Hand-over note after the visit to the cell plant

The customer makes flat wound lithium cells, 150 x 100 x 12 mm and up to 0.5 kg. Operators tape the ends by hand, and placement varies. They want an enclosed automatic machine that tapes both ends and folds the overhang. We expect to sell ten a year.

**Each cell gets:**
- U-shaped tapes, two on the rear end and one on the front, each 35 mm off the middle within 1 mm, with legs of at least 20 mm.
- On each face at the front end, a film 40 x 20 mm that stands 4 mm over the edge and is folded onto the end.

Tape and film are 20 mm wide and 0.2 mm thick, on 76 mm cores. Rolls must last two shifts (16 hours) at three cells a minute.

**Line**
- Cells lie flat, underside 870 mm above the floor, and travel right to left.
- They wait 200 mm outside our right end on a seat 80 mm wide, with both long sides free underneath.
- They leave 100 mm outside our left end, the same way round, on a line 45 mm nearer the front.
- Rejects stay inside, at least four before anyone empties them.

**Room**
- 3,400 mm of floor length. Above the conveyors we may overhang 400 mm at the inlet and 800 mm at the outlet.
- It is rolled in through a doorway 1,700 wide and 2,400 high.
- The floor takes 2,000 kg.

**Supplies:** 230 V single phase, 4 kW; air at 0.5 MPa.

**Safety:** the cells are charged, so none may fall at an emergency stop. Doors are interlocked to ISO 14119. The neighbours' guards close both ends.

**Price:** about 160,000 euros a machine.

---

Three cells a minute gives me 20 s per cell. In that time a cell needs three tapes, two films, a check, a fold and a way out. Both ends, 100 mm wide, must stay free wherever tape and film go, so whatever carries the cell has to hold it by its long sides or its faces.

**Why a straight line with three heads**

A dial is the obvious rival. A tape head with its reel reaches 570 mm from the cell's middle (reel axis at 435, radius 135). With heads at both ends of a radial cell, the dial needs 2 x (570 + 570) = 2,280 mm. The doorway is 1,700, so that fits lengthwise only, and the stations at the dial's front and rear would have no room. So the stations stand in a row.

One head serving all three tape places would be cheaper. A tape takes 4.2 s from draw to gripper home, and two more in series would turn a 16.5 s cycle into 24.9 s. I use three heads working at once.

The row is: locating platform, film with the first tape, film press, the other two tapes, buffer, hand-over. Station plates are 300 wide, so a 320 pitch leaves 20 between them, and six stations take 1,600 mm.

Five grippers on one carriage step all the cells together. Suction would also leave the ends free, but I want the cell carried without vacuum here. Each jaw therefore has a 5 mm lip that passes 2 mm under the cell, and a sprung presser holds the cell down on the lips. The carriage travels 805 mm, so its end gripper reaches 220 mm outside the table to fetch a cell and lay it between the platform's sloped stops.

**Air or servo**

The machine has 54 motions that only go between fixed positions. A servo axis costs roughly 1,000 euros more than a guided cylinder with its valve. That would add 54,000, a third of the price, so these motions run on air. Servos stay where position or speed matters: transfer, gantry, cross unloader, turn handler and three tape pulls.

The three long axes share one nut, holder, saddle and bearing set. At 800 mm/s a 40 mm lead turns at 1,200 rpm. The transfer screw spans about 1,100 mm between bearings. With a root of about 17.5 mm it may turn at up to 15.1e7 x 17.5 / 1,100² = 2,180 rpm, which is 0.8 of its whirling speed. A 20 mm lead would need 2,400 rpm and fail.

The steep lead costs thrust: 0.9 x 2π x 1.27 / 0.040 = 180 N. I estimate 30.2 kg moving on the transfer, screw and rotor included. Its hardest move, 500 mm in 0.8 s, needs 4.6 m/s², so 139 N plus about 25 N of friction. That is 164 N of the rated 180; the motor's brief peak, 537 N, leaves room for an error in my estimate.

**Tape, film and fold**

A gripper draws 64 mm of tape down past the cell's end. Less the 12 mm thickness, that leaves two legs of 26. The pull needs three stops: up, drawn, and clear below. The middle one sets the leg length, hence a small servo actuator. A vacuum fork takes the tape on a 6 mm first stage, the blade cuts, the gripper drops clear, and the fork runs on to 75 mm. Felt wipers in its slot stand 10 mm apart and lay the legs on the 12 mm cell.

The tape roll is 270 mm across: π/4 x (270² - 76²) / 0.2 = 264 m, or 4,100 tapes. A 200 mm film roll holds 134 m, or 3,360 pieces.

Each film hangs in a loop under a sprung slide, which rises 20 of its 45 mm per draw. The springs give 4 to 11 N, so the film brakes must be set below about 0.15 N m, or the slide reaches its stop as the roll runs out. They are drawn at 0.18, so their nuts must be backed off by 2 mm.

At the next station a swing clamp presses the films between two pads: 101 N over 40 x 16 mm is 0.16 MPa.

For folding, the cell lies on the shuttle's nest, which has no end pins. An arch holds it down. Two portals close up by 20 mm, and silicone rollers come from above, from below and then along each end. They are squeezed 0.4 mm against it. The upper and lower rollers stop 1 mm short of the cell's middle, past the flap's end, which lies 2 mm from it.

**Getting from one line to the other**

The turn handler's axis stands midway between the hand-over nest and the fold station. Half a turn therefore also makes the 45 mm step sideways. A quarter turn along, the cell rests on a raised fixture for a camera. The gantry's pickup turns it back at the outlet.

The handler's motor gives 0.8 x 30 x 1.27 = 30 N m at the output. A quarter turn in 0.4 s asks 42 rad/s², about 13 N m at my estimate of 0.3 kg m². Peak motor torque would put 91 N m into a 45 N m reducer, so the drive must be limited to under half its peak. The short lift raises the long one, its plates and a cell, about 3.2 kg or 31 N, with 75 N.

The cross unloader's beam bars the gantry from the fold station, so the shuttle brings the cell 700 mm out. Under the gantry lie only the shuttle and the customer's conveyor, so it has no place to put rejects. A cross unloader takes them to a bin at the rear instead.

**What it all stands on**

Every station refers to one steel table, ground on both faces to 19.5 mm and carried on 15 pads. Across a 720 mm bay, a 600 mm wide strip under 600 N sags 600 x 720³ / (48 x 210,000 x 371,000) = 0.06 mm. A 12 mm plate would save 260 kg and sag 0.26 mm. The floor allows the weight, so I keep the thick one. The frame is welded 60 x 60 x 4 tube.

At ten a year nothing justifies moulds or castings. Most brackets and walls are milled from 6061 with round inner corners. Covers and panels are laser-cut, and the lift-off panels are folded too. Guard profiles are sawn. Screw-module bases are sawn from extrusion, with only the rail seats and their edges milled. Blades are O1 steel, laser-cut, hardened and ground. Rollers that meet adhesive are turned PTFE.

Cylinders, rails, screws, motors, cameras and controls are bought. Cable chains serve the three screw axes and the shuttle; tubes at other moving joints are coiled where they must stretch. Looms rise through bushed holes in the table.

The wired control plate goes in before the table. Nests come next, as the datum, then the shuttle, fold station, unloader, turn bridge and gantry. Two tape heads and the film station precede the transfer; the front head follows it, because it stands where the grippers come in. The guard, its doors and the cabinet panels come last. Two thumb screws free a roll without touching its brake, and slots let each tape head move about 10 mm toward the cell; the lug of its adjusting knob stops it after 4 mm the other way.

**Check against the brief**

- Rate: to be tested. Taping and folding 4.2 s, pressing the films on and transfer moves 6.1 s, turning and inspection 6.2 s: 16.5 s. Fetching from the inlet must fit into the last part.
- Tape legs: met, 26 mm. Position within 1 mm: to be tested; the nest pins alone allow 0.4 mm each way, and 0.4 x 75 / 50 = 0.6 at the ends of a cell that lies askew.
- Film size, overhang and fold: 40 x 20 and 4 mm as set; fold quality to be tested.
- Rolls: met, 22.9 h for tape and 18.7 h for film.
- Inlet and outlet: met, the axes reach 220 and 120 mm outside the table for the 200 and 100 asked, at 870 mm, with the 45 mm step and the same way round. The lips clear the 80 mm seat by 5 mm a side.
- Cell weight: met, four cups hold 4 x 11 = 44 N against 4.9 N.
- Rejects: met for number, five. But the unloader lets go at the bin's rim, so the first cell falls about 66 mm, less the foam. It needs a longer lift, or a sprung bin floor that sinks with the stack.
- Floor length: met, 3,012 mm with the stop button. Overhangs: met, about 310 mm at the inlet and 695 at the outlet, where the gantry's cable chain swings out furthest.
- Doorway: met, about 1,520 wide and 2,130 high. Six 400 kg castors carry 283 kg each only if all of them bear, so the floor must be level. If only three bear, one stands alone on its side and carries about half, so each must be rated for at least 1,700 / 2 = 850 kg, which may take more height under the frame.
- Mass: estimated at 1,700 kg, to be weighed.
- Power: met on rating, 4 x 400 + 3 x 100 W of motors and 240 W of control supply: 2,140 of 4,000 W, before losses. Air: not shown. The cylinders' forces are taken at the full 0.5 MPa, with nothing left for the drop through filter, regulator and valves; they must be worked out again at a lower regulator setting.
- No falling cell at an emergency stop: to be tested. Vacuum stays on, and check valves hold all nine lifts. The jaws lose their closing force, and their 5 mm lips reach only 2 mm past the cell's 3 mm corner radius, so a cell in the jaws is the weak spot. The five grippers must be of a type that springs close; their opening force has to be checked. If the factory's air fails, a cell on suction cups is not secured. An air receiver behind a check valve, with a pressure switch, must let the machine set such cells down before it stops; its volume has to be worked out.
- Interlocks: eight doors with coded two-channel switches; conformity to ISO 14119 to be assessed, with the run-down time, as magnets hold the doors but nothing locks them. The open ends rely wholly on the neighbours' guards. Opening one of those must therefore stop this machine too, through its safety relay.
- Price: not costed; the parts list must be priced against the 160,000 euros before release. Air axes, shared screw-module parts and processes without moulds serve it.

**Cells that could drop, castors that could give way**

The model that follows still has jaws closed by air alone, no receiver, 400 kg castors, no link to the neighbours' guards and a bin that rejects fall into. All five hold up its release.

design.py (build123d, millimetres) builds the pieces and their assembly, and ends with product, the parts list, where each made piece names the folder of its shop programs. Its other words: bodies: what moves as one, the first standing still; joins: how the copies of a body hold; joints: a tree, each at 0 in the pose drawn; stops: copies that meet at the end of a range; couples: gears, screws, belts and cables; springs: their two ends; cables: drawn only; order: each copy with the way it comes from, and how far; show: about six seconds of the product at work; slings: cloth or cord fast to two bodies; yearly: how many are made in a year; spec: the ratings, loads, sizes and flows of such a product; drives: what moves each axis; tools: tool points with their payload; tolerances: datums, sizes and fits that matter, by piece. Part 1 of 8:

FILE: design.py
"""Battery cell tape applying and folding machine.

Cells travel from right to left. A walking transfer steps them from the red locating platform past three tape heads
and a film station to the hand-over nest; a turn handler sets them in the fold station; a shuttle takes them under
the gantry, which lifts them out of the left end. A camera checks each folded cell, and a cross unloader takes rejects to a bin.

Sizes come first, then pieces, layout and product. Screw holes are hole series: the layout gives each screw
once, and that puts the clearance hole in one piece and the thread in the other.
"""
import math
from collections import Counter
from contextlib import contextmanager
from dataclasses import dataclass
from functools import cache, wraps

from build123d import *


def about(size, middle=0):
    """The two ends of a size."""
    return (middle - size / 2, middle + size / 2)


def grid(x, y, z):
    """All points with these coordinates; each may be one value or several."""
    x, y, z = (value if isinstance(value, (tuple, list)) else (value,) for value in (x, y, z))
    return [(a, b, c) for a in x for b in y for c in z]


def diagonal(x, y, z, middle=(0, 0)):
    """Two points at opposite corners."""
    return [(middle[0] + side * x, middle[1] + side * y, z) for side in (-1, 1)]


# ====================================================================================================
# Sizes
# ====================================================================================================
# Directions and alignments
UP, DOWN, RIGHT, LEFT, BACK, FRONT = (0, 0, 1), (0, 0, -1), (1, 0, 0), (-1, 0, 0), (0, 1, 0), (0, -1, 0)
SIDES = (-1, 1)
BASE = (Align.CENTER, Align.CENTER, Align.MIN)
HANGING = (Align.CENTER, Align.CENTER, Align.MAX)

# Metric screws: pitch, tap drill, clearance hole, counterbore, cap head diameter, key size (ISO 4762, ISO 273)
METRIC = {3: (0.5, 2.5, 3.4, 6.5, 5.5, 2.5), 4: (0.7, 3.3, 4.5, 8, 7, 3), 5: (0.8, 4.2, 5.5, 9.5, 8.5, 4), 6: (1, 5, 6.6, 11, 10, 5),
          8: (1.25, 6.8, 9, 14, 13, 6), 10: (1.5, 8.5, 11, 17.5, 16, 8), 20: (2.5, 17.5, 22, 33, 30, 17), 22: (1.5, 20.5, 24, 36, 33, 17)}
SCREW_LENGTHS = (6, 8, 10, 12, 16, 20, 25, 30, 35, 40, 45, 50, 55, 60, 70, 80, 90, 100)
DOWEL_LENGTHS = {3: 14, 4: 18, 5: 20, 6: 24}  # ISO 2338
LEAD_IN = 0.5  # chamfer at seats and shaft ends

# Materials and finishes
ALUMINIUM, EXTRUDED, STEEL, SHEET_STEEL = "aluminium 6061-T6", "aluminium 6063-T6", "mild steel S235", "steel DC01"
ACETAL, SHAFT_STEEL, STAINLESS = "acetal (POM)", "hardened shaft steel", "stainless steel 303"
ANODISED, FRAME_GREY, PANEL_GREY, POST_RED = "aluminium", "#bdb8bf paint", "#2a2e35 paint", "#a85f5c paint"
RED, ORANGE, BROWN, SLATE, MAUVE, WHITE = "#d56b6b paint", "#c8873f paint", "#73624a paint", "#5d6f7e paint", "#9d99a2 paint", "#ececee paint"
NON_STICK = "#b9bcb8 paint"  # a PTFE coat, where the tape's adhesive or the bare cell touches
BLACK_PLASTIC, GREY_PLASTIC = "black plastic", "#c9c9cc plastic"

# Base frame, table and cabinet
TUBE, TUBE_WALL, TUBE_RADIUS = 60, 4, 4
FRAME_LENGTH, FRAME_WIDTH, FRAME_BOTTOM, FRAME_TOP = 2940, 1430, 135, 640
LEG_X, LEG_Y = (FRAME_LENGTH - TUBE) / 2, (FRAME_WIDTH - TUBE) / 2
BAY = LEG_X / 2
OPENING = (FRAME_BOTTOM + TUBE, FRAME_TOP - TUBE)
OPENING_HEIGHT, OPENING_Z = OPENING[1] - OPENING[0], sum(OPENING) / 2
FOOT_PLATE = (210, 150, 15)
FOOT_PAD, FOOT_STUD, FOOT_HEIGHT = 100, 20, 160
CASTOR_PLATE, CASTOR_HOLES, CASTOR_HEIGHT, CASTOR_WHEEL, CASTOR_TRAIL = (100, 80, 3), (80, 60), 105, (75, 45), 25
CASTOR_FROM_FOOT = (130, 25)
TABLE_PAD = (80, 40, 10.5)
TABLE_SIZE, TABLE_RADIUS, TABLE = (2980, 1470, 19.5), 35, 670
TABLE_STOCK = 20  # both faces are ground, so that all stations stand in one plane
CROSS_FRAMES = (-LEG_X, -BAY, 0, BAY, LEG_X)  # each carries the table's middle on a pad over a mullion
TABLE_SCREWS = grid(CROSS_FRAMES, (-610, 610), 0) + grid(CROSS_FRAMES, 0, 0)
TABLE_SCREW = (10, 30, 22.4)
CABLE_HOLE, LOOM_HOLE, BUSH_WALL = 60, 44, 2
CABLE_HOLES = ((-1380, -525), (1355, 630))
CONVEYOR_HOLES = grid((1385, 1420), (-235, -130, 140, 245), 0) + grid(-1440, (-625, -595), 0)  # for the neighbours' conveyors
CLIP_HOLES = grid(125, (-475, -425), 0)  # for cable clips
PANEL_SHEET, PANEL_DEPTH, PANEL_GAP = 1.5, 20, 2
SIDE_PANEL, END_PANEL = BAY - TUBE - 2 * PANEL_GAP, LEG_Y - TUBE - 2 * PANEL_GAP
PANEL_HEIGHT = OPENING_HEIGHT - PANEL_GAP
PANEL_PULL, PANEL_PULL_HOLE, PANEL_PULLS = (120, 75), (100, 55), grid((-200, 200), 120, 0)
SERVICE_SHEET, SERVICE_RECESS, SERVICE_TAB, SERVICE_SCREW_EDGE = 2, (520, 312, 70), (50, 6), 16
INLET_RECESS, INLET_AT, INLET_HOLES = (150, 90, 35), (-115, -80), (-10, 40)
SERVICE_HOLES, SERVICE_HOLE = ((-25, 25), (213, 25)), 35
SERVICE_SPARE_HOLES, SPARE_HOLE = ((65, 70), (65, -5), (-110, 60), (-110, -10)), 6

# Guard. Slots: opening, lip, width under the lips, depth
PROFILE, DOOR_PROFILE, CORE_HOLE = 40, 30, 6.8
SLOTS = {PROFILE: (8.2, 4.3, 20, 12.2), DOOR_PROFILE: (6.2, 2.2, 16.5, 9)}
GUARD_TOP = 2105
GUARD_X, GUARD_Y = (TABLE_SIZE[0] - PROFILE) / 2, (TABLE_SIZE[1] - PROFILE) / 2  # middles of the outer rails
CORNER = 2 * PROFILE
WALL_END, END_RAIL_END = TABLE_SIZE[0] / 2 - CORNER, TABLE_SIZE[1] / 2 - CORNER
SILL_TOP, ROOF_UNDER, ROOF_Z = TABLE + PROFILE, GUARD_TOP - PROFILE, GUARD_TOP - PROFILE / 2
FRONT_POSTS, REAR_POSTS, ROOF_BAY = (-715, 0, 715), (-620, 190, 1000), 715
SILL_SCREWS = (-1250, -450, 450, 1250)
PANE, PANE_PLAY, ROOF_HOLE = {PROFILE: 6, DOOR_PROFILE: 5}, 1, 40
PANE_SHIFT = {size: (SLOTS[size][0] - PANE[size]) / 2 for size in PANE}  # a pane lies against one lip of its slots
MID_TIE, END_TIE = (PROFILE, ROOF_BAY - PROFILE), (ROOF_BAY + PROFILE, GUARD_X - PROFILE / 2)
TIE_PIN = 140
DOOR_GAP, DOOR_HEIGHT, DOOR_Z = 3, 1350, (SILL_TOP + ROOF_UNDER) / 2
DOOR_LIGHT = (DOOR_HEIGHT - 4 * DOOR_PROFILE) / 3
BOX_BAY, BOX_Z, BOX_DEPTH, BOX_SHEET = (REAR_POSTS[2] + PROFILE / 2, WALL_END), (1370, 1700), 165, 1.5
BOX_WIDTH, BOX_HEIGHT, BOX_LIP = BOX_BAY[1] - BOX_BAY[0], BOX_Z[1] - BOX_Z[0], 15
FRONT_DOOR = FRONT_POSTS[2] - PROFILE - 2 * DOOR_GAP
REAR_DOOR = REAR_POSTS[1] - REAR_POSTS[0] - PROFILE - 2 * DOOR_GAP
SMALL_DOOR, SMALL_DOOR_HEIGHT = BOX_WIDTH - 2 * DOOR_GAP, BOX_Z[0] - PROFILE - SILL_TOP - 2 * DOOR_GAP
DOOR_PULL, DOOR_PULL_HOLE, DOOR_PULL_EDGE = (115, 65), (100, 50), 100
HINGE_LEAF, HINGE_KNUCKLE, HINGE_SCREWS, DOOR_SWING = (32, 8, 64), 16, (19, 36), 110
HINGE_HEIGHTS = ((910, 1400, 1890), (910, 1400, 1890), (825, 1470, 1960), (825, 1315, 1935))
SMALL_DOOR_HINGES = (825, 1215)
NUT_BAR, SLOT_NUT, CORNER_KEY, KEY_SEAT = (11, 50, 4), (13, 20, 5), 45, 7
WIDE_NUT_BAR, NUT_NOSE = (15, 50, 4), (8, 3.5)
STRIKER, CATCH_FROM_EDGE, TOP_CATCHES, TOP_CATCH_SCREWS = (50, 20, 5), 110, (110, 110, 110, 110, 135, 50, 95, None), (16, 5.5)
ROOF_VENT = (7, 18)  # the holes in the roof's upper slots, one at the middle of each pane's edge
STOP_STATION, STOP_STATIONS = (84, 40, 28), (((-FRAME_LENGTH / 2, -470), LEFT), ((-400, FRAME_WIDTH / 2), BACK))
SCREEN_HOLE, SCREEN_AT, BUTTON_HOLE = (192, 138), (0, 15), 22.5
BUTTONS, STOP_AT, BOX_SLOT = [(65 * k, -118) for k in range(-2, 3)], (-140, -30), (110, 45)

# The cell and its line
CELL, LINE_Y, CELL_Z = (100, 150, 12), 45, 870
CELL_MID, CELL_TOP = CELL_Z + CELL[2] / 2, CELL_Z + CELL[2]
PITCH = 320
LOCATING_X, FOLD_X = 1230, -650
FILM_X, PRESS_X, TAPING_X, BUFFER_X, HANDOVER_X = (LOCATING_X - k * PITCH for k in (1, 2, 3, 4, 5))
AIR = 0.5  # MPa

# Guided cylinders by bore: width, thickness, rod pitch, rod, plate, gap, length at no stroke, screw, screw pitch, pitch of the side screws
GUIDED = {12: (58, 26, 41, 8, 8, 5, 29, 4, 23, 18), 16: (64, 30, 46, 10, 8, 5, 33, 4, 26, 21), 20: (83, 36, 54, 12, 10, 6, 37, 5, 31, 24),
          25: (93, 42, 64, 13, 10, 6, 38, 5, 38, 30)}
LIGHT_STROKE, SLIDE_STROKE = 30, 40  # of the 12 and the 16 bore that most stations share
FIRST_STAGE, STAGE_LENGTH = 6, 28  # three-position cylinders: the short stroke, and the length of its piston's housing
SERVO_FLANGE, SERVO_LENGTH, SERVO_PILOT, SERVO_HOLES, SERVO_SHAFT = (60, 8), 125, 50, 49.5, (14, 30)
SERVO_OUTLET, SERVO_OUTLETS = (14, 20), ((49, -65), (38, -110))  # wide and long; then power and encoder: the lead's distance from the axis, and where it leaves
CHECK_VALVE = (11, 25, 18, 16)  # diameter, height, and the height and reach of its tube socket
SERVO_TORQUE, SERVO_PEAK = 1.27, 3.8  # N m
BALL_BUSH, BUSH_FLANGE, BUSH_SCREWS, GUIDE_ROD = (21, 57), (42, 24, 6), 32, 12
SUCTION_PLATE, CUPS, CUP_HEIGHT, SUCTION_SCREWS = (90, 130, 10), grid((-28, 28), (-45, 45), 0), 12, 16
TEE = (22, 9)
PICK_STROKE, STEM, STEM_FLANGE, STEM_SCREWS = 150, 28, (45, 8), 36
CUP_SQUEEZE = 2  # the bellows give this much on the cell, and take up the tolerances of posts and bridges
PICK_Z = CELL_TOP + PICK_STROKE + CUP_HEIGHT - CUP_SQUEEZE + SUCTION_PLATE[2]  # top of a raised suction plate
CHAIN, CHAIN_PITCH, CHAIN_RADIUS, CHAIN_END, TRAY_SHEET = (40, 22), 32, 45, 30, 1.5
PINCH_BODY, PINCH_FINGER, PINCH_STROKE = (20, 30, 67), (12, 4, 44), 6
SHORT_RAIL, SHORT_RAIL_HOLES = 280, (-120, -60, 0, 60, 120)
ROUND_NOSE, ROUND_LENGTH, ROD_OVERHANG = 22, 82, 55  # round cylinders: thread, and length at no stroke; the unloader's guide rods stand out behind
VACUUM_SWITCH, WEB_CLAMP_PAD = (30, 30, 34), 5

# Screw module: x runs from the motor end of its base
MODULE_WIDTH, MODULE_FLOOR, MODULE_SHOULDER, MODULE_WALL, MODULE_CHANNEL = 135, 6, 31, 56, 68
MODULE_LENGTHS = {"gantry": 1040, "unloader": 940, "transfer": 1310}
SCREW_Z, SCREW_D, SCREW_LEAD = 37, 20, 40  # the steep lead keeps the long screws under their whirling speed
SCREW_COLLAR = (16, 4)  # diameter and width of the shoulder at each bearing
MOTOR_PLATE, COUPLING, SCREW_JOURNAL, BULKHEAD, RETAINER = (133, 145), (148, 180), (181, 215), (200, 222), 5
MODULE_END, MODULE_COVER, MODULE_COVER_Z, MODULE_MOUNTS = 12, (96, 1.5), 73, 110
RAIL_Y, RAIL_START, RAIL_PITCH, RAIL_HEIGHT, RAIL_WIDTH = 44, 226, 60, 28, 15
RAIL_EDGE, RAIL_EDGE_HIGH, SEAT_STOCK = RAIL_Y + RAIL_WIDTH / 2, 3, 0.5  # the rails are pushed against these edges, which are milled with their seats
SADDLE, SADDLE_DECK, SADDLE_EAR, SADDLE_SCREWS, BLOCK_PITCH, BLOCK_SCREWS = 150, (MODULE_SHOULDER + RAIL_HEIGHT, 70), (50, 85), (84, 118), 84, 26
NUT_HOLDER, NUT_BODY, NUT_FLANGE, NUT_SCREWS = (0, 45), 37, 10, (40.7, 23.5)  # the flange stands in the gap between the carriages
NUT_LENGTH, NUT_RIM, NUT_FLATS, HOLDER_WALL, HOLDER_PASSAGE = 25.5, 57, 38, 4, 26
SCREW_BEARING, TAIL_BEARING, BEARING_WIDTH = 28, 26, 8  # a pair of 7001, and a 6000
BEARING_FACE = SCREW_JOURNAL[1] - 2 * BEARING_WIDTH  # the pair stands 1 proud of its block, so that the retainer clamps it
LEAD_SLOT = (30, 58)  # in the plate at the motor end: its ends, from the axis
LIMIT_SENSOR, LIMIT_Z, LIMIT_FLAG, FLAG_SPACER, FLAG_SCREWS = (26, 12, 6), 18, (24, (10, 84), 2), 8, (65.5, 78)

# Nests along the line
NEST, NEST_MAT, NEST_POCKET, NEST_SCREWS, NEST_PORT = (84, 84, 22), 2, (60, 40), 60, (10, 12, 13)
NEST_FLANGE, NEST_ARM, NEST_PIN, NEST_STUD, NEST_PLAY = (122, 114, 8), 16, (8, 28, 5), (6, 7), 0.4
SIDE_PINS = grid(about(CELL[0] + NEST_PIN[0] + 2 * NEST_PLAY), about(100), 0)  # clear of the jaws
END_PINS = [(x, side * ((CELL[1] + NEST_PIN[0]) / 2 + NEST_PLAY), 0) for x, side in ((-9, 1), (42, -1))]  # clear of tapes and film
REJECT_BIN, BIN_WALL = (110, 166, 68), 2
FOOT_THICK = 12
NEST_UNDER, FOOT_TOP = CELL_Z - NEST[2], TABLE + FOOT_THICK
NEST_POST, NEST_FOOT = (50, 70), (96, 130)
STATION_PLATE = ((-120, 180), (-140, 105))
CLAMP_AT, CLAMP_BODY, CLAMP_SEAT, CLAMP_STROKE, CLAMP_ARM, CLAMP_ANGLE = (-80, 70), (36, 36, 75), 800, 20, (62, 16, 12), 55
CLAMP_PAD, CLAMP_BORE, CLAMP_ROD, CLAMP_RESERVE, CLAMP_FLATS = (14, 4), 20, 12, 7.5, (10, 3)
PRESS_CLAMP_AT, PRESS_PAD = (0, -122), (46, 16, CLAMP_PAD[1])
PRESS_Y = (PRESS_PAD[1] - CELL[1]) / 2
TAPING_FOOT, TAPING_DECK, TAPING_RODS = ((-37, 130), about(124), 8), ((-58, 75), about(120), 8), grid((-27, 34), about(80), 0)
DECK_LEG = (16, 150)  # under the taping deck and the fold platform
TAPING_SCREWS, TAPING_DOWELS, TAPING_SWITCH = ((-24, -95), (166, 91)), ((166, -126), (20, 91)), (66, 28)
UPRIGHT_AT, UPRIGHT, UPRIGHT_STROKES, UPRIGHT_Z = (-80, 90), (30, 24), (75, SLIDE_STROKE), 816
UPRIGHT_CAP, UPRIGHT_REACH, UPRIGHT_BRACKET = (73, 24, 12), 48, (64, 12, 78)
PLATFORM_BASE, PLATFORM_TOP, PLATFORM_PAD = (155, 187, 10), (150, 190, 10), (84, 148, 10)
PLATFORM_ROD, PLATFORM_RODS, PLATFORM_STOP = 16, (96, 120), (30, 15, 34)
PLATFORM_SLOTS, PLATFORM_SLOT, PLATFORM_HOLE = grid(about(112), about(158), 0), (24, 6.6), 12
STOP_X, STOP_Y, STOP_SLOT = 38, CELL[1] / 2 + 0.5, (50, 5.5)
PLATFORM_UNDER = CELL_Z - PLATFORM_PAD[2] - PLATFORM_TOP[2]
SENSOR_BOX, SENSOR_BOX_AT = (145, 75, 55), (405, -485)

# Shuttle and fold station
SHUTTLE_STROKE, SHUTTLE_BODY, SHUTTLE_Z, SHUTTLE_SLIDER, SHUTTLE_END = 700, (104, 40), 770, (110, 112, 13), 100
SHUTTLE_X, SHUTTLE_OUT, SHUTTLE_SLITS = FOLD_X - SHUTTLE_STROKE, 100, about(66)
SHUTTLE_STAND, SHUTTLE_STANDS, SHUTTLE_TOES = (30, 14), (36, SHUTTLE_STROKE + SHUTTLE_END - 15), (-125, 82)
SHUTTLE_PLATE, PUSHER_GAP, SENSOR_POST, SENSOR_POST_AT = ((-125, 58), 114, 25), 8, (24, 12, 72), (-100, 48)
SENSOR_TILT = 20  # the shuttle's sensor looks down over the pusher onto the cell's top
SHUTTLE_CHAIN, SHUTTLE_CHAIN_Y = (110, 340), 83
SHUTTLE_BRACKET = (CHAIN_END, SHUTTLE_CHAIN_Y + (CHAIN[0] - SHUTTLE_PLATE[1]) / 2, 3)
SLIDER_TOP = SHUTTLE_Z + SHUTTLE_BODY[1] + SHUTTLE_SLIDER[2]
SHUTTLE_DECK = SLIDER_TOP + SHUTTLE_PLATE[2]
PUSHER_BLOCK = (40, GUIDED[12][0], CELL_MID - GUIDED[12][1] / 2 - SHUTTLE_DECK)
FOLD_PLATFORM, FOLD_PLATFORM_THICK, FOLD_SLOTS = ((-790, -345), (-350, 335)), 12, grid((150, 185, 220), 250, 0)
FOLD_LEGS, LEG_FOOT, LEG_SLOTS = grid((-750, -385), about(620), 0), (90, 48, NEST_UNDER - FOLD_PLATFORM_THICK - DECK_LEG[1] - TABLE), about(60)
STAND_FOOT, STAND_AT, STAND_PITCH, STAND_ROD, STAND_RODS, STAND_SLOTS = (125, 48), (-472, 35), 72, 16, grid(about(92), 9, 0), about(36)
FOOT_SLOT, STAND_DECK = (28, 9), ((-530, -392), (-36, 76), 10)
ARCH, ARCH_X, ARCH_Z, ARCH_SLIDE_Z = (30, 42, 22), (60, 156), (811, 1000), 820  # its limbs' width, its thickness and radius; its ends from the fold position
PORTAL_Y, PORTAL, PORTAL_WING, PORTAL_TONGUE = 140, (68, 20, 160), (255, 3, 48), (64, 105)  # portal and wing reach this far from the cell's middle
PORTAL_RIB, FOLD_UPRIGHT, FOLD_UPRIGHT_Y, APPROACH_Z = (12, 75, 140), (15, 80, 192), 222, 945
FOLD_APPROACH = 20  # each portal backs off this far while a cell comes or goes
FOLD_ROLLER, FOLD_ROLLER_LENGTH, SIDE_ROLLER_LENGTH, FOLD_PIN = 12, 103.6, 14.6, 5
FOLD_Y, SIDE_STROKE = CELL[1] / 2 + FOLD_ROLLER / 2 - 0.4, 125  # the rollers are squeezed 0.4 on the cell's end
FOLD_REST, SIDE_REST = SLIDE_STROKE + 1, 70  # a roller stops 1 short of the cell's middle: past the end of its own flap, and clear of the other
FOLD_FORK, SIDE_FORK, SIDE_FORK_FRONT = (120, 12), (30, 27, 24), 4.5
ARCH_PAD_GAP = ARCH_Z[1] - ARCH[0] - sum(GUIDED[12][4:7]) - LIGHT_STROKE - WEB_CLAMP_PAD - CELL_TOP

# Turn handler and its bridge
TURN_AT = ((HANDOVER_X + FOLD_X) / 2, LINE_Y / 2)
TURN_BRIDGE, TURN_BRIDGE_X, TURN_BRIDGE_TOP, TURN_HOLE = (190, 925, 20), -499, 1470, 90
BRIDGE_POSTS = grid(about(TURN_BRIDGE[0] - PROFILE, TURN_BRIDGE_X), about(TURN_BRIDGE[1] - 2 * PROFILE, TURN_AT[1]), 0)
TURN_BRIDGE_HOLES = grid(about(35, TURN_BRIDGE_X), about(710, TURN_AT[1]), TURN_BRIDGE_TOP)  # for lifting eyes
POST_BRACKET, POST_BRACKET_SCREWS = (42, 80, 10), (34, 64)
BRIDGE_BRACE = ((45, 90), (15, 350), 20)
TURN_FLANGE, TURN_HOUSING, TURN_OUTPUT, TURN_OUTPUT_UNDER, TURN_INPUT, TURN_RATIO = (125, 10), (90, 72), 78, 35, (38, 85), 30
CAMERA, CAMERA_AT = (45, 45, 60), (-565, -75)
TURN_ARM, TURN_COLUMN, TURN_ARM_Z = (70, 12), 44, 1260
TRAVERSE, TURN_CRANK = 75, 98  # the arm steps aside this far from the axis
TURN_HEAD = (TRAVERSE - TURN_AT[1], HANDOVER_X - TURN_AT[0])  # from the axis
TURN_BEAM, TURN_BEAM_Y, TURN_TRAY, TURN_TRAY_Y = ((-110, 195), 12, 110), TURN_HEAD[1] + 82.5, (46, 16), 238
TURN_RAIL_AT, TRAVERSE_AT, TRAVERSE_BRACKET = (42, 1178), (-25, 64, 1229), (15, 36, 48)
HEAD_WIDTH, HANGER_X, HANGER_Z, HEAD_CARRIAGE = 83, -70, (1092, 1244), (90, 12, 44)  # from the middle of the head
SLIDE_PLATE, SLIDE_PLATE_Z, SHELF_Z = 10, (1068, 1254), (1068, 1080)

# Raised inspection fixture
FIXTURE_AT, FIXTURE_TOP = (TURN_AT[0] + TURN_HEAD[0], TURN_AT[1] + TURN_HEAD[1]), CELL_Z + PICK_STROKE - SLIDE_STROKE
FIXTURE_PLATE, FIXTURE_FRAME, FIXTURE_WINDOW, FIXTURE_FRAMES = (104, 76, 10), (96, 12, 96), (60, 68), about(60)
FIXTURE_SEAT, FIXTURE_GROOVE = (84, 62, 16), (66, 10, 26)

# Cross unloader
UNLOADER_PLATE, UNLOADER_BACK, UNLOADER_Z = ((-440, 500), 145, 12), -763, 1365
UNLOADER_START, UNLOADER_Y, UNLOADER_RANGE, REJECT_Y = -360, 300, [-330, 170], 460
UNLOADER_PARK = REJECT_Y - UNLOADER_Y
UNLOADER_POST_TOP, UNLOADER_POST_X = 1400, UNLOADER_BACK - UNLOADER_PLATE[2] - PROFILE / 2
UNLOADER_ADAPTER = (110, (1296, UNLOADER_POST_TOP + TRAY_SHEET + 2 * CHAIN_RADIUS + CHAIN[1]), 10)
UNLOADER_LIFT_Z, UNLOADER_FLAG, UNLOADER_CHEEK = 1290, (48, 4), (30, 12, 190)
CROSS_TIE, CROSS_TIE_Z, TIE_ANGLE, TIE_SCREW = (UNLOADER_POST_X + PROFILE / 2, BRIDGE_POSTS[0][0] - PROFILE / 2), 1092, (45, 45, 10), 30
UNLOADER_BRACE = ((60, 150), (15, 490), 20)  # width and height of its foot and of its tip, and its thickness
UNLOADER_CHAIN, UNLOADER_TRAY = (150, 235), (940, 54, 30)
UNLOADER_BEND = (CROSS_TIE[0] - UNLOADER_TRAY[1] / 2 - 1, UNLOADER_Y + CHAIN_END / 2 - UNLOADER_CHAIN[1])

# Gantry
GANTRY_POSTS_X, GANTRY_POST_Y, GANTRY_UNDER = (-1440, -1125), 400, 1530
GANTRY_FOOT, GANTRY_CAP, GANTRY_GUSSET, GANTRY_BRIDGE = (100, 120, 15), (140, 120, 12), (35, 150, 8), (140, 960, 20)
GANTRY_SLOTS, GANTRY_SLOT = (745, 1040), (70, 30)
GANTRY_START, GANTRY_X, GANTRY_RANGE = -1940, -1095, [-515, 85]
GANTRY_SPARE_HOLES = (60, 260, 980)  # further mounting holes along its module
HEAD_TOP, HEAD_FLOOR, HEAD_PLATE = GANTRY_UNDER - SADDLE_EAR[1], 1245, 12
HEAD_TOP_PLATE, HEAD_FLOOR_PLATE, HEAD_HANGER, HEAD_RODS = (150, 140), (160, 220), (124, 136), (-55, -90)
HEAD_CYLINDER, HEAD_OUT, HEAD_ROD, HEAD_LIFT_Z = (40, 183), 40, 235, 1182
ROTARY_BODY, ROTARY_TABLE = (90, 50, 45), (45, 10)
HEAD_BRACKET, HEAD_BRACKET_AT = (60, 88, 110, 10), (103, 197)
GANTRY_CHAIN_Y, GANTRY_BEND, GANTRY_TRAY, GANTRY_ARM = -170, -1870, (560, 50, 18), 40
TRAY_GUSSET = (140, 36, 8)
GANTRY_CHAIN = (GANTRY_POSTS_X[0] + CHAIN_END / 2 - GANTRY_BEND, GANTRY_X + CHAIN_END / 2 - GANTRY_BEND)

# Reels and guide rollers: z runs from the face that carries them
TAPE, TAPE_THICK, TAPE_CORE = 20, 0.2, 76
PINCH_GAP = TAPE_THICK / 2  # to either side: the tape grippers are drawn shut on the tape, and without it their fingers meet
REEL_OFFSET, REEL_DISC, REEL_SPINDLE, REEL_SCREWS = 40, 3, (20, 15, 10, 110), 60
GREEN_REEL, GREEN_DISCS, GREY_REEL, GREY_DISC = 270, (150, 90), 200, 220
REEL_NOSE, THUMB_SCREW = 44, (4, 10, 16, 3.5, 9.5)  # thumb screw: thread, length, head, its thickness, height
REEL_WASHER, REEL_SPRING = (42, 8), (22, 2, 18, 28)  # spring: outside, wire, fitted and free length; 51 N give 0.18 N m of drag
REEL_FACES, REEL_SEAT_END, REEL_THREAD = about(TAPE, REEL_OFFSET), 60, 64
REEL_BEARING, REEL_SHOULDER, REEL_END_PLAY = (32, 9), 28, 0.2  # a 6002; the back disc shuts the pair in with this play
REEL_PIN, REEL_PIN_Z, DRAG_NUT, CORE_RING, CORE_GROOVE = (4, 22), 56, 23, (71, 3), about(4, TAPE / 2)
ROLLER, ROLLER_OFFSET, ROLLER_PIN, ROLLER_RIM = 24, 25, 10, (30, 3)
ROLLER_LENGTH = ROLLER_OFFSET + TAPE / 2 + 0.5 + ROLLER_RIM[1]
SENSOR_OFFSET = 24  # from a tape or film to the middle of its sensor
BLADE, BLADE_ANGLE, BLADE_SKEW, BLADE_SCREWS = (28, 40, 1.5), 20, 15, 14

# Tape head: y from the middle of its cell, away from the line
TAPE_X, TAPE_Y = 35, 113
TAPE_HEAD_PLACES = {"head A": (FILM_X, 0, 2), "head B": (TAPING_X - 2 * TAPE_X, 0, 1), "head C": (TAPING_X, 180, 0)}  # x, turn, reel level: each tapes a spot of its own
HEAD_WALL, HEAD_WALL_TOP, HEAD_BASE = (TAPE_X + ROLLER_OFFSET, TAPE_X + REEL_OFFSET), (1145, 1245, 1275), ((52, 203), (205, 368))
HEAD_FOOT, HEAD_PIER, HEAD_BED = ((100, 205), (200, 372)), (12, 68), (50, 15)
HEAD_BED_TOP = FOOT_TOP + HEAD_PIER[1] + HEAD_BED[1]
HEAD_SEAT, HEAD_WALL_Y, HEAD_SLOTS, HEAD_SLOT = HEAD_BED_TOP + FOOT_THICK, (225, 365), ((189, 240), (189, 335), (95, 225)), (28, 6.6)
HEAD_LUG, HEAD_KNOB_X, HEAD_KNOB = (48, 12, 36), 160, (45, 24, 40)  # knob: across, high, and its stud's length
HEAD_BRACE, HEAD_BRACE_Y, HEAD_BOX = (100, 150, 12), 358, (HEAD_FOOT[0][1] - HEAD_FOOT[0][0], HEAD_PIER[1], HEAD_PIER[0])
REEL_Y, REEL_STEP, REEL_LOW, REEL_ARM_Y, REEL_ARM_DROP = 435, 68, 1139, 352, 120
WRAP = ROLLER / 2 + TAPE_THICK
GUIDE_ROLLERS = ((TAPE_Y + WRAP, 1120), (TAPE_Y - WRAP, 1020), (180, 1120 + 2 * WRAP))
TOP_ROLLER, TOP_ROLLER_SLOT, LEVER = (GUIDE_ROLLERS[2][0] + 2 * WRAP, 1245), (30, 5.5), (105, 25)  # lever: its handle and its stud
FORK, FORK_SLOT, FORK_Y, APPLY_STROKE = (26, 48, 34), (36, 18), TAPE_Y + FIRST_STAGE, 75
WIPER, WEB_CLAMP_OUT = (30, 4, 3), 28
CUTTER_Z, CUTTER_FACE, WEB_CLAMP_Z, CLAMP_FACE, BLADE_HOLDER, ANVIL = 908, TAPE_Y + 62, 952, TAPE_Y + WEB_CLAMP_PAD + WEB_CLAMP_OUT, (56, 12, 12), (40, 15, 24)
PULL_Y, PULL_BODY, PULL_Z, PULL_SLIDER, PULL_STROKE, PULL_MOTOR = 300, (50, 60), (935, 1175), (8, 60, 1100), 100, 150
PULL_ARM, GRIP_Z = 10, CUTTER_Z + PINCH_FINGER[0] / 2 + 2  # the blade passes under the fingers
TAPE_PULL = 2 * (CUTTER_Z - CELL_MID)  # gives the U two legs of 26; the wipers reach 28

# Film station
FILM_LENGTH, FILM_OVERHANG, FILM_STROKE = 40, 4, 200  # the film lies between the places of the tapes
FILM_UNITS_Z, FILM_Y = (735, 1175), LINE_Y - CELL[1] / 2 - FILM_OVERHANG + TAPE / 2 - FILM_STROKE
FILM_BASE, FILM_SLIDE, FILM_SLIDES_X, FILM_SLIDE_Y = ((545, 1315), (-396, -170)), (110, 212, 20), (645, 1255), -280
FILM_WALL, FILM_WALL_Y, FILM_WINDOW = ((675, 1265), 1230), (FILM_Y + ROLLER_OFFSET, FILM_Y + REEL_OFFSET), (128, 1200)
FILM_GUSSET, FILM_GUSSETS_X = (15, 130, 113), (690, 1222)
FILM_CHEEK, FILM_FRAME, FILM_BULKHEAD = (16, 353, 50), (200, 265, 10), (FILM_Y - 60, FILM_Y - 45)
FILM_BAR, FILM_END_BLOCK, FILM_INSIDE = (12, 300, 26), (56, 12), FILM_WINDOW[0] / 2 + 1  # the press's 101 N put 15 N m on each rail block
FILM_BAR_X, FILM_BLOCK_Y = FILM_INSIDE - RAIL_HEIGHT - FILM_BAR[0] / 2, FILM_BULKHEAD[0] - 33
FILM_HEAD, FILM_PRESS, FILM_HOLD = (110, 12), 30, 9  # the draw grippers hold this much of the film
FILM_PAD, FILM_BOSS, FILM_PORT = (60, 28, 15), ((FILM_HOLD + 1 - FILM_LENGTH / 2, FILM_LENGTH / 2 - 3), 5), (-4, 5)
FILM_LINES = about(2 * FILM_PRESS, CELL_MID)
FILM_CUT_X, FILM_GRIP_X = FILM_X + FILM_LENGTH / 2, FILM_X - FILM_LENGTH / 2 + FILM_HOLD - PINCH_FINGER[0] / 2
FILM_CARRIER, FILM_CUTTER_Y, FILM_BLADE_HOLDER, FILM_BLADE_Z = 15, FILM_Y + 57, (40, 14, 66), 19
FILM_DRAW_X, FILM_GUIDE = FILM_GRIP_X - PINCH_BODY[0] / 2 - FILM_CARRIER, (FILM_X + 38, FILM_X + 72, FILM_X + 92)
FILM_RIB, FILM_RIB_PITCH, FILM_LIFT_OFF = (2, 8), 24, 1.5  # the taut film runs this far clear of the anvil's ribs
FILM_CLAMP_STROKE, FILM_CLAMP_OUT, FILM_CLAMP_BRACKET = 10, 8, (15, 50, 42)
PRESS_STROKES = (FILM_PRESS, FILM_PRESS + 10)  # the lower pad stops level with the nest; the upper one presses the cell on it, with 10 in reserve
FILM_REELS = ((1350, 1020), (1350, 1340))
DANCER_X, DANCERS_Z, DANCER_LOOP, DANCER_TRAVEL = 1130, (882, 1177), 128, 45
DANCER_SLIDER, DANCER_ENDS, DANCER_EAR, DANCER_BLOCK = (42, 10), (-130, 12), 24, (42, 16, 12)  # from the roller's axis
DANCER_ROD, DANCER_RODS, DANCER_SPRING = (6, 240), about(26), (8.5, 0.6, 82, 105)  # the pair gives 4 N at rest and 11 N at the top
DANCER_FACE = ROLLER_OFFSET - TAPE / 2 - 0.5 - ROLLER_RIM[1]  # where a roller without a hub begins
FILM_ROLLERS = ((DANCER_X - 4 * WRAP, FILM_LINES[0] + WRAP), (1046, FILM_LINES[1] + WRAP), (1222, 1000), *[(DANCER_X - 2 * WRAP, z + DANCER_LOOP) for z in DANCERS_Z])
FILM_MAST = ((DANCER_X - 38, DANCER_X + 22), (1185, 1325), 10)
FILM_ARM = 12
FILM_SENSORS_X = (1047, 1017)  # staggered, so that neither shines into the other
FILM_WALL_HOLES = [spot for spot in grid((1177, 1222), FILM_WALL_Y[0], list(range(950, 1151, 50))) if spot[::2] not in FILM_ROLLERS]  # other places for rollers and reel arms

# Transfer
TRANSFER_START, TRANSFER_BACK, TRANSFER_Z, TRANSFER_X, TRANSFER_RANGE = -70, 197, 1237.5, 770, [-505, 300]
TRANSFER_POST, TRANSFER_POSTS_X, TRANSFER_FOOT, TRANSFER_FOOT_Y = (80, 6), (90, 1210), (180, 130, 15), 12
TRANSFER_CAP, TRANSFER_RIB = 6, (30, 450, 8)
TRANSFER_TOP, CARRIER_Y = TRANSFER_Z + MODULE_WIDTH / 2, TRANSFER_BACK - SADDLE_EAR[1]
GRIPPERS_X = [k * PITCH for k in range(-2, 3)]  # from the saddle
CARRIER_THICK, CARRIER_CHORD, CARRIER_NOSE, CARRIER_TAB = 12, (1120, 1165), 470, (70, 1060)
CARRIER_HOLES = ((280, 310, 340), (1200, 1235, 1270), 9)  # they lighten the webs
LIFT_STROKE, LIFT_Z, LIFT_PLATE = 75, 1047, (160, 98, 10)
GRIPPER_BODY, GRIPPER_FINGER, JAW_STROKE, JAW_MEET = (90, 60, 36), (67, 10), 10, 8  # the jaws meet the cell with 2 each in reserve
GRIPPER_TOP = LIFT_Z - LIFT_PLATE[2]
JAW, JAW_LIP, JAW_TOE, LIP_CLEAR = (80, 8, 1030), (5, 4), 18, 2  # the lips pass this far under a cell in its nest
JAW_UNDER = CELL_Z + LIFT_STROKE - JAW_LIP[1] - LIP_CLEAR
PRESSER, PRESSER_GIVE, PRESSER_PINS = (76, 76, 8), 3, grid(about(50), about(54), 0)  # a cell in its nest lifts the presser this far
PRESSER_PIN, PRESSER_SPRING = (5, 30, 9, 4), (7.5, 0.5, 22, 32)  # pin: shoulder and head; four springs give 9 N, and 12 N on a cell
PIN_PLATE, STANDOFF, STANDOFFS = (110, 88, 8), (9, 45), grid(about(96), about(74), 0)
PRESSER_PLAY = 0.4  # of each pin in the pin plate, whose acetal grows more than the presser
PRESSER_TRAVEL = STANDOFF[1] - GRIPPER_BODY[2] - PRESSER_PIN[3]
TRANSFER_TRAY, TRANSFER_FLAG = (1320, 72, 10), (40, 4, 12)
TRANSFER_CHAIN = (295, 245)

# Cabinet inside. Apparatus has a place along and up the control plate, and a width, height and depth
CONTROL_PLATE, CONTROL_SHEET, CONTROL_AT = (1400, 380, 40), 4, (360, -300)
DIN_RAIL, DIN_AT = (35, 7.5, 1, 880), (240, 115)  # EN 60715 TH 35-7.5
BREAKER, CONTACTOR, SUPPLY, RELAY, CONTROLLER, TERMINALS = (36, 84, 70), (45, 78, 88), (60, 124, 115), (23, 99, 114), (350, 90, 85), (110, 56, 48)
FUSES, DRIP_HOOD, DRIP_SHEET, DRIP_HOOD_Y = (58, 72, 60), (1420, 230, 15), 2, -365
DRIVE, DRIVES_X, DRIVES_Y = (42, 150, 150), [240 + 68 * k for k in range(7)], -85
DUCT, DUCT_AT = (800, 36, 60), (280, 28)
VALVES, VALVES_AT = (440, 70, 65), ((-440, 125), (-440, 30))
EJECTORS, EJECTORS_AT, AIR_UNIT, AIR_UNIT_AT = (260, 80, 75), (-530, -100), (230, 150, 75), (-150, -95)
EARTH_AT, FRAME_EARTH, SERVICE_EARTH, FOOT_EAR = (100, -150), (1150, -450), (20, -110), (14, 3)
FAN, FAN_HOLE, FLOOR_Z = 150, 125, FRAME_BOTTOM + 5
LAMP, LAMP_Y, SCREEN = (24, 170), 410, (204, 150, 6)

# Cable ways: holes in the table, and the lanes in front of the control plate
HEAD_HOLE, FOLD_HOLE = (-10, 360), 290
LOOM_HOLES = {"front": (85, -450), "head A": (FILM_X + HEAD_HOLE[0], LINE_Y + HEAD_HOLE[1]), "head B": (TAPING_X - 2 * TAPE_X + HEAD_HOLE[0], LINE_Y + HEAD_HOLE[1]),
              "head C": (TAPING_X - HEAD_HOLE[0], LINE_Y - HEAD_HOLE[1]), "press": (PRESS_X + HEAD_HOLE[0], LINE_Y + HEAD_HOLE[1]), "transfer": (-180, 250),
              "rear fold": (FOLD_X, FOLD_HOLE), "front fold": (FOLD_X, -FOLD_HOLE), "shuttle": (-1120, SHUTTLE_CHAIN_Y), "turn": (-490, 560), "unloader": (-850, 290),
              "film": (785, -440), "film cutter": (1120, -135)}
LANE_Y, LANE_Z, LANE = -500, 600, 7.5
TUBE_D, SENSOR_D, MOTOR_D, FEEDER_D, MAINS_D = 4, 4, 6, 8, 10
TUBE_COIL = (17, 16, 55, 40)  # coiled tube: radius, pitch, how far one turn draws out, and the run before it
FILM_TIE_Y, GANTRY_TIE_ASIDE = -520, 45  # where tubes are tied: before the film slides, and on the gantry head beside the chain's tray
GANTRY_COILS, PICKUP_TIE = ((125, -110), (125, -60)), 80  # from the pickup's axis: the coils of its lift, and the tie on its plate
TUBING, SHEATH, POWER_SHEATH, EARTH_SHEATH = "#d8dade plastic", "#9a9ca2 plastic", "black rubber", "#9fbf2a plastic"

# ====================================================================================================
# Drawing aids
# ====================================================================================================
PIECES, MAKERS, PLACES, DRILLINGS = {}, {}, {}, {}
BODIES, ORDER = {"frame": []}, []
JOINS, JOINTS, STOPS, COUPLES, DRIVES, TOOLS, SPRINGS, SLINGS, CABLES, REAMED_TOGETHER = ([] for _ in range(10))
_steps = [ORDER]


@dataclass(frozen=True)
class Drilling:
    """One hole of a piece: its mouth, the way in, the drill's size and depth, and what follows the drill."""
    at: tuple
    way: tuple
    d: float
    depth: float
    through: bool = False
    thread: float = 0
    thread_depth: float = 0
    sink_d: float = 0
    sink_depth: float = 0
    reamed: bool = False
    slot: tuple = None  # drawn out by 1 along this way


@cache
def hole_form(d, depth, through, thread, thread_depth, sink_d, sink_depth):
    """What one hole takes away, from z = 0 inward along +z."""
    rim = [(sink_d / 2, 0), (sink_d / 2, sink_depth), (d / 2, sink_depth)] if sink_depth else [(sink_d / 2, 0), (d / 2, (sink_d - d) / 2)] if sink_d else [((thread or d) / 2, 0)]
    if thread and through:
        rim += [(thread / 2, depth)]
    else:
        rim += [(thread / 2, thread_depth), (d / 2, thread_depth), (d / 2, depth)] if thread else [(d / 2, depth)]
    point = 0 if through else d / 2 / math.tan(math.radians(59))
    return turned((0, 0), *rim, (0, depth + point))


@cache
def slot_form(d, depth):
    with BuildPart() as form:
        with BuildSketch():
            SlotOverall(d + 1, d)
        extrude(amount=depth)
    return form.part

def drilled(name, blank):
    """The blank with the piece's hole series in it."""
    holes = DRILLINGS.get(name)
    if not holes:
        return blank
    forms = [Plane(h.at, x_dir=h.slot, z_dir=h.way).location
             * (slot_form(h.d, h.depth) if h.slot else hole_form(h.d, h.depth, h.through, h.thread, h.thread_depth, h.sink_d, h.sink_depth)) for h in holes]
    with BuildPart() as piece:
        add(blank)
        add(forms, mode=Mode.SUBTRACT)
    return piece.part


def _register(entry):
    def register(blank):
        folder = blank.__name__.removeprefix("make_")
        name = folder.replace("_", " ").capitalize()
        PIECES[name] = dict(entry) if "bought" in entry else {"folder": folder, **entry}

        @wraps(blank)
        def make():
            return drilled(name, blank())
        make.piece = name
        MAKERS[name] = make
        return make
    return register


def made(material, finish, **more):
    """Lists a piece that the shop makes, and gives it its hole series."""
    return _register({"material": material, "finish": finish, **more})


def bought(sold_as, finish=None, grams=None, material=None, **more):
    """Lists a standard part or one part of a bought unit."""
    entry = {"bought": sold_as, "finish": finish, "grams": grams, "material": material, **more}
    return _register({key: value for key, value in entry.items() if value is not None})


def outline(*corners):
    """A sketch through corners (u, v) or (u, v, radius)."""
    with BuildSketch() as sketch:
        with BuildLine():
            Polyline(*[corner[:2] for corner in corners], close=True)
        make_face()
        for u, v, radius in (corner for corner in corners if len(corner) == 3):
            fillet(sketch.vertices().sort_by_distance((u, v, 0))[0], radius)
    face = sketch.sketch.faces()[0]
    return Sketch([face if face.normal_at().Z > 0 else -face])


def mirrored(*half):
    """Corners of an outline that is symmetric about v, from those of its right half."""
    return (*half, *[(-corner[0], *corner[1:]) for corner in reversed(half) if corner[0]])


def turned(*corners):
    """A solid of revolution about z through corners (radius, z)."""
    with BuildPart() as piece:
        with BuildSketch(Plane.XZ):
            add(outline(*corners))
        revolve(axis=Axis.Z)
    return piece.part


def block(x, y, z, mode=Mode.ADD):
    """Adds a box, or takes one away, between the limits x, y and z of the part being built."""
    with Locations((min(x), min(y), min(z))):
        Box(abs(x[1] - x[0]), abs(y[1] - y[0]), abs(z[1] - z[0]), align=Align.MIN, mode=mode)


def thread_on(d, pitch, start, end, male=True):
    return {"male": male, "d": d, "pitch": pitch, "from": start, "to": end}


def female(d, pitch, start, end):
    return thread_on(d, pitch, start, end, male=False)


# ====================================================================================================
# Pieces
# ====================================================================================================
# ---------------------------------------------------------------- standard parts
def make_cap_screw(size, length):
    head, key = METRIC[size][4:]
    with BuildPart() as screw:
        Cylinder(size / 2, length, align=HANGING)
        Cylinder(head / 2, size, align=BASE)
        with BuildSketch(Plane.XY.offset(size)):
            RegularPolygon(key / 2, 6, major_radius=False)
        extrude(amount=-0.55 * size, mode=Mode.SUBTRACT)
    return screw.part


def make_dowel_pin(d, length):
    with BuildPart() as pin:
        Cylinder(d / 2, length, align=BASE)
        chamfer(pin.edges().filter_by(GeomType.CIRCLE), d / 10)
    return pin.part


def hexagon_nut(size, across_flats, height):
    with BuildPart() as nut:
        with BuildSketch():
            RegularPolygon(across_flats / 2, 6, major_radius=False)
            Circle(size / 2, mode=Mode.SUBTRACT)
        extrude(amount=height)
    return nut.part


@bought("ISO4026 M3x3 with thread lock")
def make_set_screw():
    with BuildPart() as screw:
        Cylinder(1.5, 3, align=HANGING)
        with BuildSketch():
            RegularPolygon(0.75, 6, major_radius=False)
        extrude(amount=-1.2, mode=Mode.SUBTRACT)
    return screw.part


def ring(bore, outside, width):
    with BuildPart() as piece:
        Cylinder(outside / 2, width, align=BASE)
        Hole(bore / 2)
    return piece.part


def flange_section(depth, sheet):
    """A flange folded up from a sheet whose flat ends at u = 0; the inner radius is one thickness."""
    with BuildSketch() as section:
        with Locations((0, 2 * sheet)):
            Circle(2 * sheet)
            Circle(sheet, mode=Mode.SUBTRACT)
        Rectangle(2 * sheet, 2 * sheet, align=Align.MIN, mode=Mode.INTERSECT)
        with Locations((sheet, 2 * sheet)):
            Rectangle(sheet, depth - 2 * sheet, align=Align.MIN)
    return section.sketch


def tray(length, width, depth, sheet, sides=(LEFT, RIGHT, FRONT, BACK)):
    """A sheet with flanges folded up on these sides; outside sizes, the underside on z = 0."""
    reach = {side: size / 2 - 2 * sheet * (side in sides) for side, size in ((LEFT, length), (RIGHT, length), (FRONT, width), (BACK, width))}
    with BuildPart() as piece:
        block((-reach[LEFT], reach[RIGHT]), (-reach[FRONT], reach[BACK]), (0, sheet))
        for side in sides:
            along = Vector(side).cross(Vector(UP))
            back, ahead = reach[rounded(-along)], reach[rounded(along)]
            with BuildSketch(Plane(Vector(side) * reach[side] - along * back, x_dir=side, z_dir=along)):
                add(flange_section(depth, sheet))
            extrude(amount=back + ahead)
    return piece.part


# ---------------------------------------------------------------- base frame, table and cabinet
def square_tube(length, size=TUBE, wall=TUBE_WALL):
    with BuildPart() as tube:
        with BuildSketch():
            RectangleRounded(size, size, TUBE_RADIUS)
            Rectangle(size - 2 * wall, size - 2 * wall, mode=Mode.SUBTRACT)
        extrude(amount=length / 2, both=True)
    return tube.part


@made(STEEL, FRAME_GREY)
def make_frame_leg():
    return square_tube(FRAME_TOP - FRAME_BOTTOM)


@made(STEEL, FRAME_GREY)
def make_frame_top_rail():
    return square_tube(FRAME_LENGTH - 2 * TUBE)


@made(STEEL, FRAME_GREY)
def make_frame_bottom_rail():
    return square_tube(FRAME_LENGTH - 2 * TUBE)


@made(STEEL, FRAME_GREY)
def make_frame_end_rail():
    return square_tube(FRAME_WIDTH - 2 * TUBE)


@made(STEEL, FRAME_GREY)
def make_frame_cross_member():
    return square_tube(FRAME_WIDTH - 2 * TUBE)


@made(STEEL, FRAME_GREY)
def make_frame_mullion():
    return square_tube(OPENING_HEIGHT)


@made(STEEL, FRAME_GREY)
def make_foot_plate():
    with BuildPart() as plate:
        with BuildSketch():
            RectangleRounded(*FOOT_PLATE[:2], TUBE_RADIUS)
        extrude(amount=FOOT_PLATE[2] / 2, both=True)
    return plate.part


@made(STEEL, FRAME_GREY)
def make_table_pad():
    with BuildPart() as pad:
        with BuildSketch():
            RectangleRounded(*TABLE_PAD[:2], 5)
        extrude(amount=TABLE_PAD[2])
    return pad.part


@made(STEEL, FRAME_GREY)
def make_service_tab():
    size, thick = SERVICE_TAB
    with BuildPart() as tab:
        extrude(outline((0, 0), (size, 0), (size, 10), (10, size), (0, size)), amount=thick / 2, both=True)
    return tab.part


@bought("levelling foot M20 x 120, base 100, rubber pad, 1500 kg", "black rubber", 620, "steel and rubber", threads=[thread_on(FOOT_STUD, 2.5, (0, 0, 45), (0, 0, FOOT_HEIGHT))])
def make_levelling_foot():
    with BuildPart() as foot:
        add(turned((0, 0), (FOOT_PAD / 2, 0), (FOOT_PAD / 2, 12, 4), (22, 26), (0, 26)))
        Cylinder(FOOT_STUD / 2, FOOT_HEIGHT, align=BASE)
    return foot.part


@bought("ISO4032 M20")
def make_foot_nut():
    return hexagon_nut(FOOT_STUD, 30, 18)


@bought("swivel castor, top plate 100 x 80, 75 x 45 nylon, 400 kg", "#dfe3e8 plastic", 950, "steel and nylon")
def make_castor():
    """It hangs clear of the floor once the feet are down; swivel and wheel are drawn fixed"""
    d, wide = CASTOR_WHEEL
    axle = d / 2 - CASTOR_HEIGHT
    with BuildPart() as castor:
        with BuildSketch():
            RectangleRounded(*CASTOR_PLATE[:2], 6)
        extrude(amount=-CASTOR_PLATE[2])
        Cylinder(26, 22, align=HANGING)
        for side in SIDES:
            with BuildSketch(Plane.YZ.offset(side * (wide / 2 + 1))):
                add(outline((-12, -17), (12, -17), (14 - CASTOR_TRAIL, axle - 12, 8), (-14 - CASTOR_TRAIL, axle - 12, 8), (-14 - CASTOR_TRAIL, axle + 10)))
            extrude(amount=side * 3)
        block(about(wide + 8), (-12, 12), (-22, -17))
        with Locations(facing((0, -CASTOR_TRAIL, axle), RIGHT)):
            Cylinder(d / 2, wide)
            Cylinder(7, wide + 16)
    return castor.part


@made(STEEL, "#e4e1da paint")
def make_table():
    with BuildPart() as table:
        with BuildSketch():
            RectangleRounded(*TABLE_SIZE[:2], TABLE_RADIUS)
            with Locations(*CABLE_HOLES):
                Circle(CABLE_HOLE / 2, mode=Mode.SUBTRACT)
            with Locations(*LOOM_HOLES.values()):
                Circle(LOOM_HOLE / 2, mode=Mode.SUBTRACT)
        extrude(amount=-TABLE_SIZE[2])
    return table.part


def cable_bush(hole):
    """Lines a hole of the table; its barb catches under the plate."""
    r, under = hole / 2, -TABLE_SIZE[2] - 0.3
    return turned((r - BUSH_WALL, 1.5), (r + 2, 1.5), (r + 2, 0), (r - 0.15, 0), (r - 0.15, under), (r + 0.7, under), (r - 0.8, under - 4), (r - BUSH_WALL, under - 4))


@bought(f"slit snap bush for a {LOOM_HOLE} hole in 20 plate", "#dcdad4 plastic", 8, "PA6")
def make_loom_bush():
    return cable_bush(LOOM_HOLE)


@bought(f"slit snap bush for a {CABLE_HOLE} hole in 20 plate", "#dcdad4 plastic", 11, "PA6")
def make_cable_bush():
    return cable_bush(CABLE_HOLE)


@bought(f"ISO10642 M{TABLE_SCREW[0]}x{TABLE_SCREW[1]}")
def make_table_screw():
    size, length, head = TABLE_SCREW
    with BuildPart() as screw:
        add(turned((0, 0), (head / 2, 0), (size / 2, (size - head) / 2), (size / 2, -length), (0, -length)))
        with BuildSketch():
            RegularPolygon(3, 6, major_radius=False)
        extrude(amount=-3.8, mode=Mode.SUBTRACT)
    return screw.part


def cabinet_panel(width):
    with BuildPart() as panel:
        add(tray(width, PANEL_HEIGHT, PANEL_DEPTH, PANEL_SHEET))
        with Locations(*PANEL_PULLS):
            Box(*PANEL_PULL_HOLE, PANEL_SHEET, align=BASE, mode=Mode.SUBTRACT)
    return panel.part


@made(SHEET_STEEL, PANEL_GREY)
def make_side_panel():
    return cabinet_panel(SIDE_PANEL)


@made(SHEET_STEEL, PANEL_GREY)
def make_end_panel():
    return cabinet_panel(END_PANEL)


def recessed_pull(flange, hole, sheet):
    """A snap-in pull; its flange lies under z = 0, and two barbs catch behind a sheet this thick."""
    with BuildPart() as pull:
        with BuildSketch():
            RectangleRounded(*flange, 5)
        extrude(amount=-3)
        with BuildSketch():
            RectangleRounded(hole[0] - 0.4, hole[1] - 0.4, 4)
        extrude(amount=18)
        with BuildSketch(Plane.YZ):
            add(outline(*mirrored((hole[1] / 2 + 0.5, sheet + 0.1), (hole[1] / 2 - 0.3, sheet + 6))))
        extrude(amount=15, both=True)
        with BuildSketch(Plane.XY.offset(-3)):
            RectangleRounded(hole[0] - 18, hole[1] - 14, 4)
        extrude(amount=3, mode=Mode.SUBTRACT)
        with BuildSketch():
            RectangleRounded(hole[0] - 4, hole[1] - 4, 3)
        extrude(amount=16, mode=Mode.SUBTRACT)
    return pull.part


@bought("recessed snap-in pull 120 x 75", "#3b424b plastic", 45, "ABS")
def make_panel_pull():
    return recessed_pull(PANEL_PULL, PANEL_PULL_HOLE, PANEL_SHEET)


@bought("magnet catch, 60 N", BLACK_PLASTIC, 30, "ferrite magnet in ABS")
def make_panel_magnet():
    with BuildPart() as catch:
        block(about(40), (PANEL_DEPTH + 2, 50), (0, 6))
        block(about(40), (PANEL_SHEET, PANEL_DEPTH + 8), (6, 20))
    return catch.part


@made(SHEET_STEEL, PANEL_GREY)
def make_service_panel():
    with BuildPart() as panel:
        with BuildSketch():
            RectangleRounded(END_PANEL, PANEL_HEIGHT - PANEL_GAP, 3)
            Rectangle(SERVICE_RECESS[0] - 2 * SERVICE_SHEET, SERVICE_RECESS[1] - 2 * SERVICE_SHEET, mode=Mode.SUBTRACT)
        extrude(amount=-SERVICE_SHEET)
    return panel.part


@made(SHEET_STEEL, PANEL_GREY)
def make_service_recess():
    with BuildPart() as recess:
        add(tray(*SERVICE_RECESS, SERVICE_SHEET))
        with Locations(INLET_AT):
            Box(INLET_RECESS[0] - 2 * SERVICE_SHEET, INLET_RECESS[1] - 2 * SERVICE_SHEET, SERVICE_SHEET, align=BASE, mode=Mode.SUBTRACT)
        with Locations(*SERVICE_HOLES):
            Hole(SERVICE_HOLE / 2)
        with Locations(*SERVICE_SPARE_HOLES):
            Hole(SPARE_HOLE / 2)
    return recess.part


@made(SHEET_STEEL, PANEL_GREY)
def make_inlet_recess():
    with BuildPart() as recess:
        add(tray(*INLET_RECESS, SERVICE_SHEET))
        with Locations(*grid(INLET_HOLES, 0, 0)):
            Hole(10.25)
    return recess.part


# ---------------------------------------------------------------- guard
def slot_section(size):
    """One T-slot, cut from a face at v = 0 toward -v."""
    opening, lip, wide, deep = SLOTS[size]
    shoulder = deep - (wide - opening) / 2
    return outline(*mirrored((opening / 2, 0), (opening / 2, -lip), (wide / 2, -lip), (wide / 2, -shoulder), (opening / 2, -deep)))


def profile_section(size=PROFILE, cells=1):
    """Slotted profile, one or two cells wide, with a core hole in each cell."""
    middles = [(k - (cells - 1) / 2) * size for k in range(cells)]
    slots = [Pos(u, side * size / 2) * Rot(0, 0, 90 - 90 * side) for u in middles for side in SIDES]
    slots += [Pos(side * cells * size / 2, 0) * Rot(0, 0, -90 * side) for side in SIDES]
    with BuildSketch() as section:
        RectangleRounded(cells * size, size, 2)
        with Locations(*slots):
            add(slot_section(size), mode=Mode.SUBTRACT)
        with Locations(*grid(middles, 0, 0)):
            Circle(CORE_HOLE / 2, mode=Mode.SUBTRACT)
        if cells == 2:
            RectangleRounded(15, size - 6, 2, mode=Mode.SUBTRACT)
    return section.sketch


def profile(length, size=PROFILE, cells=1, mitred=False):
    """A length of profile along z, about its middle; mitres shorten the side toward +x."""
    with BuildPart() as bar:
        extrude(profile_section(size, cells), amount=length / 2, both=True)
        if mitred:
            for end in SIDES:
                split(bisect_by=Plane((0, 0, end * (length - size) / 2), z_dir=(-1, 0, -end)))
    return bar.part
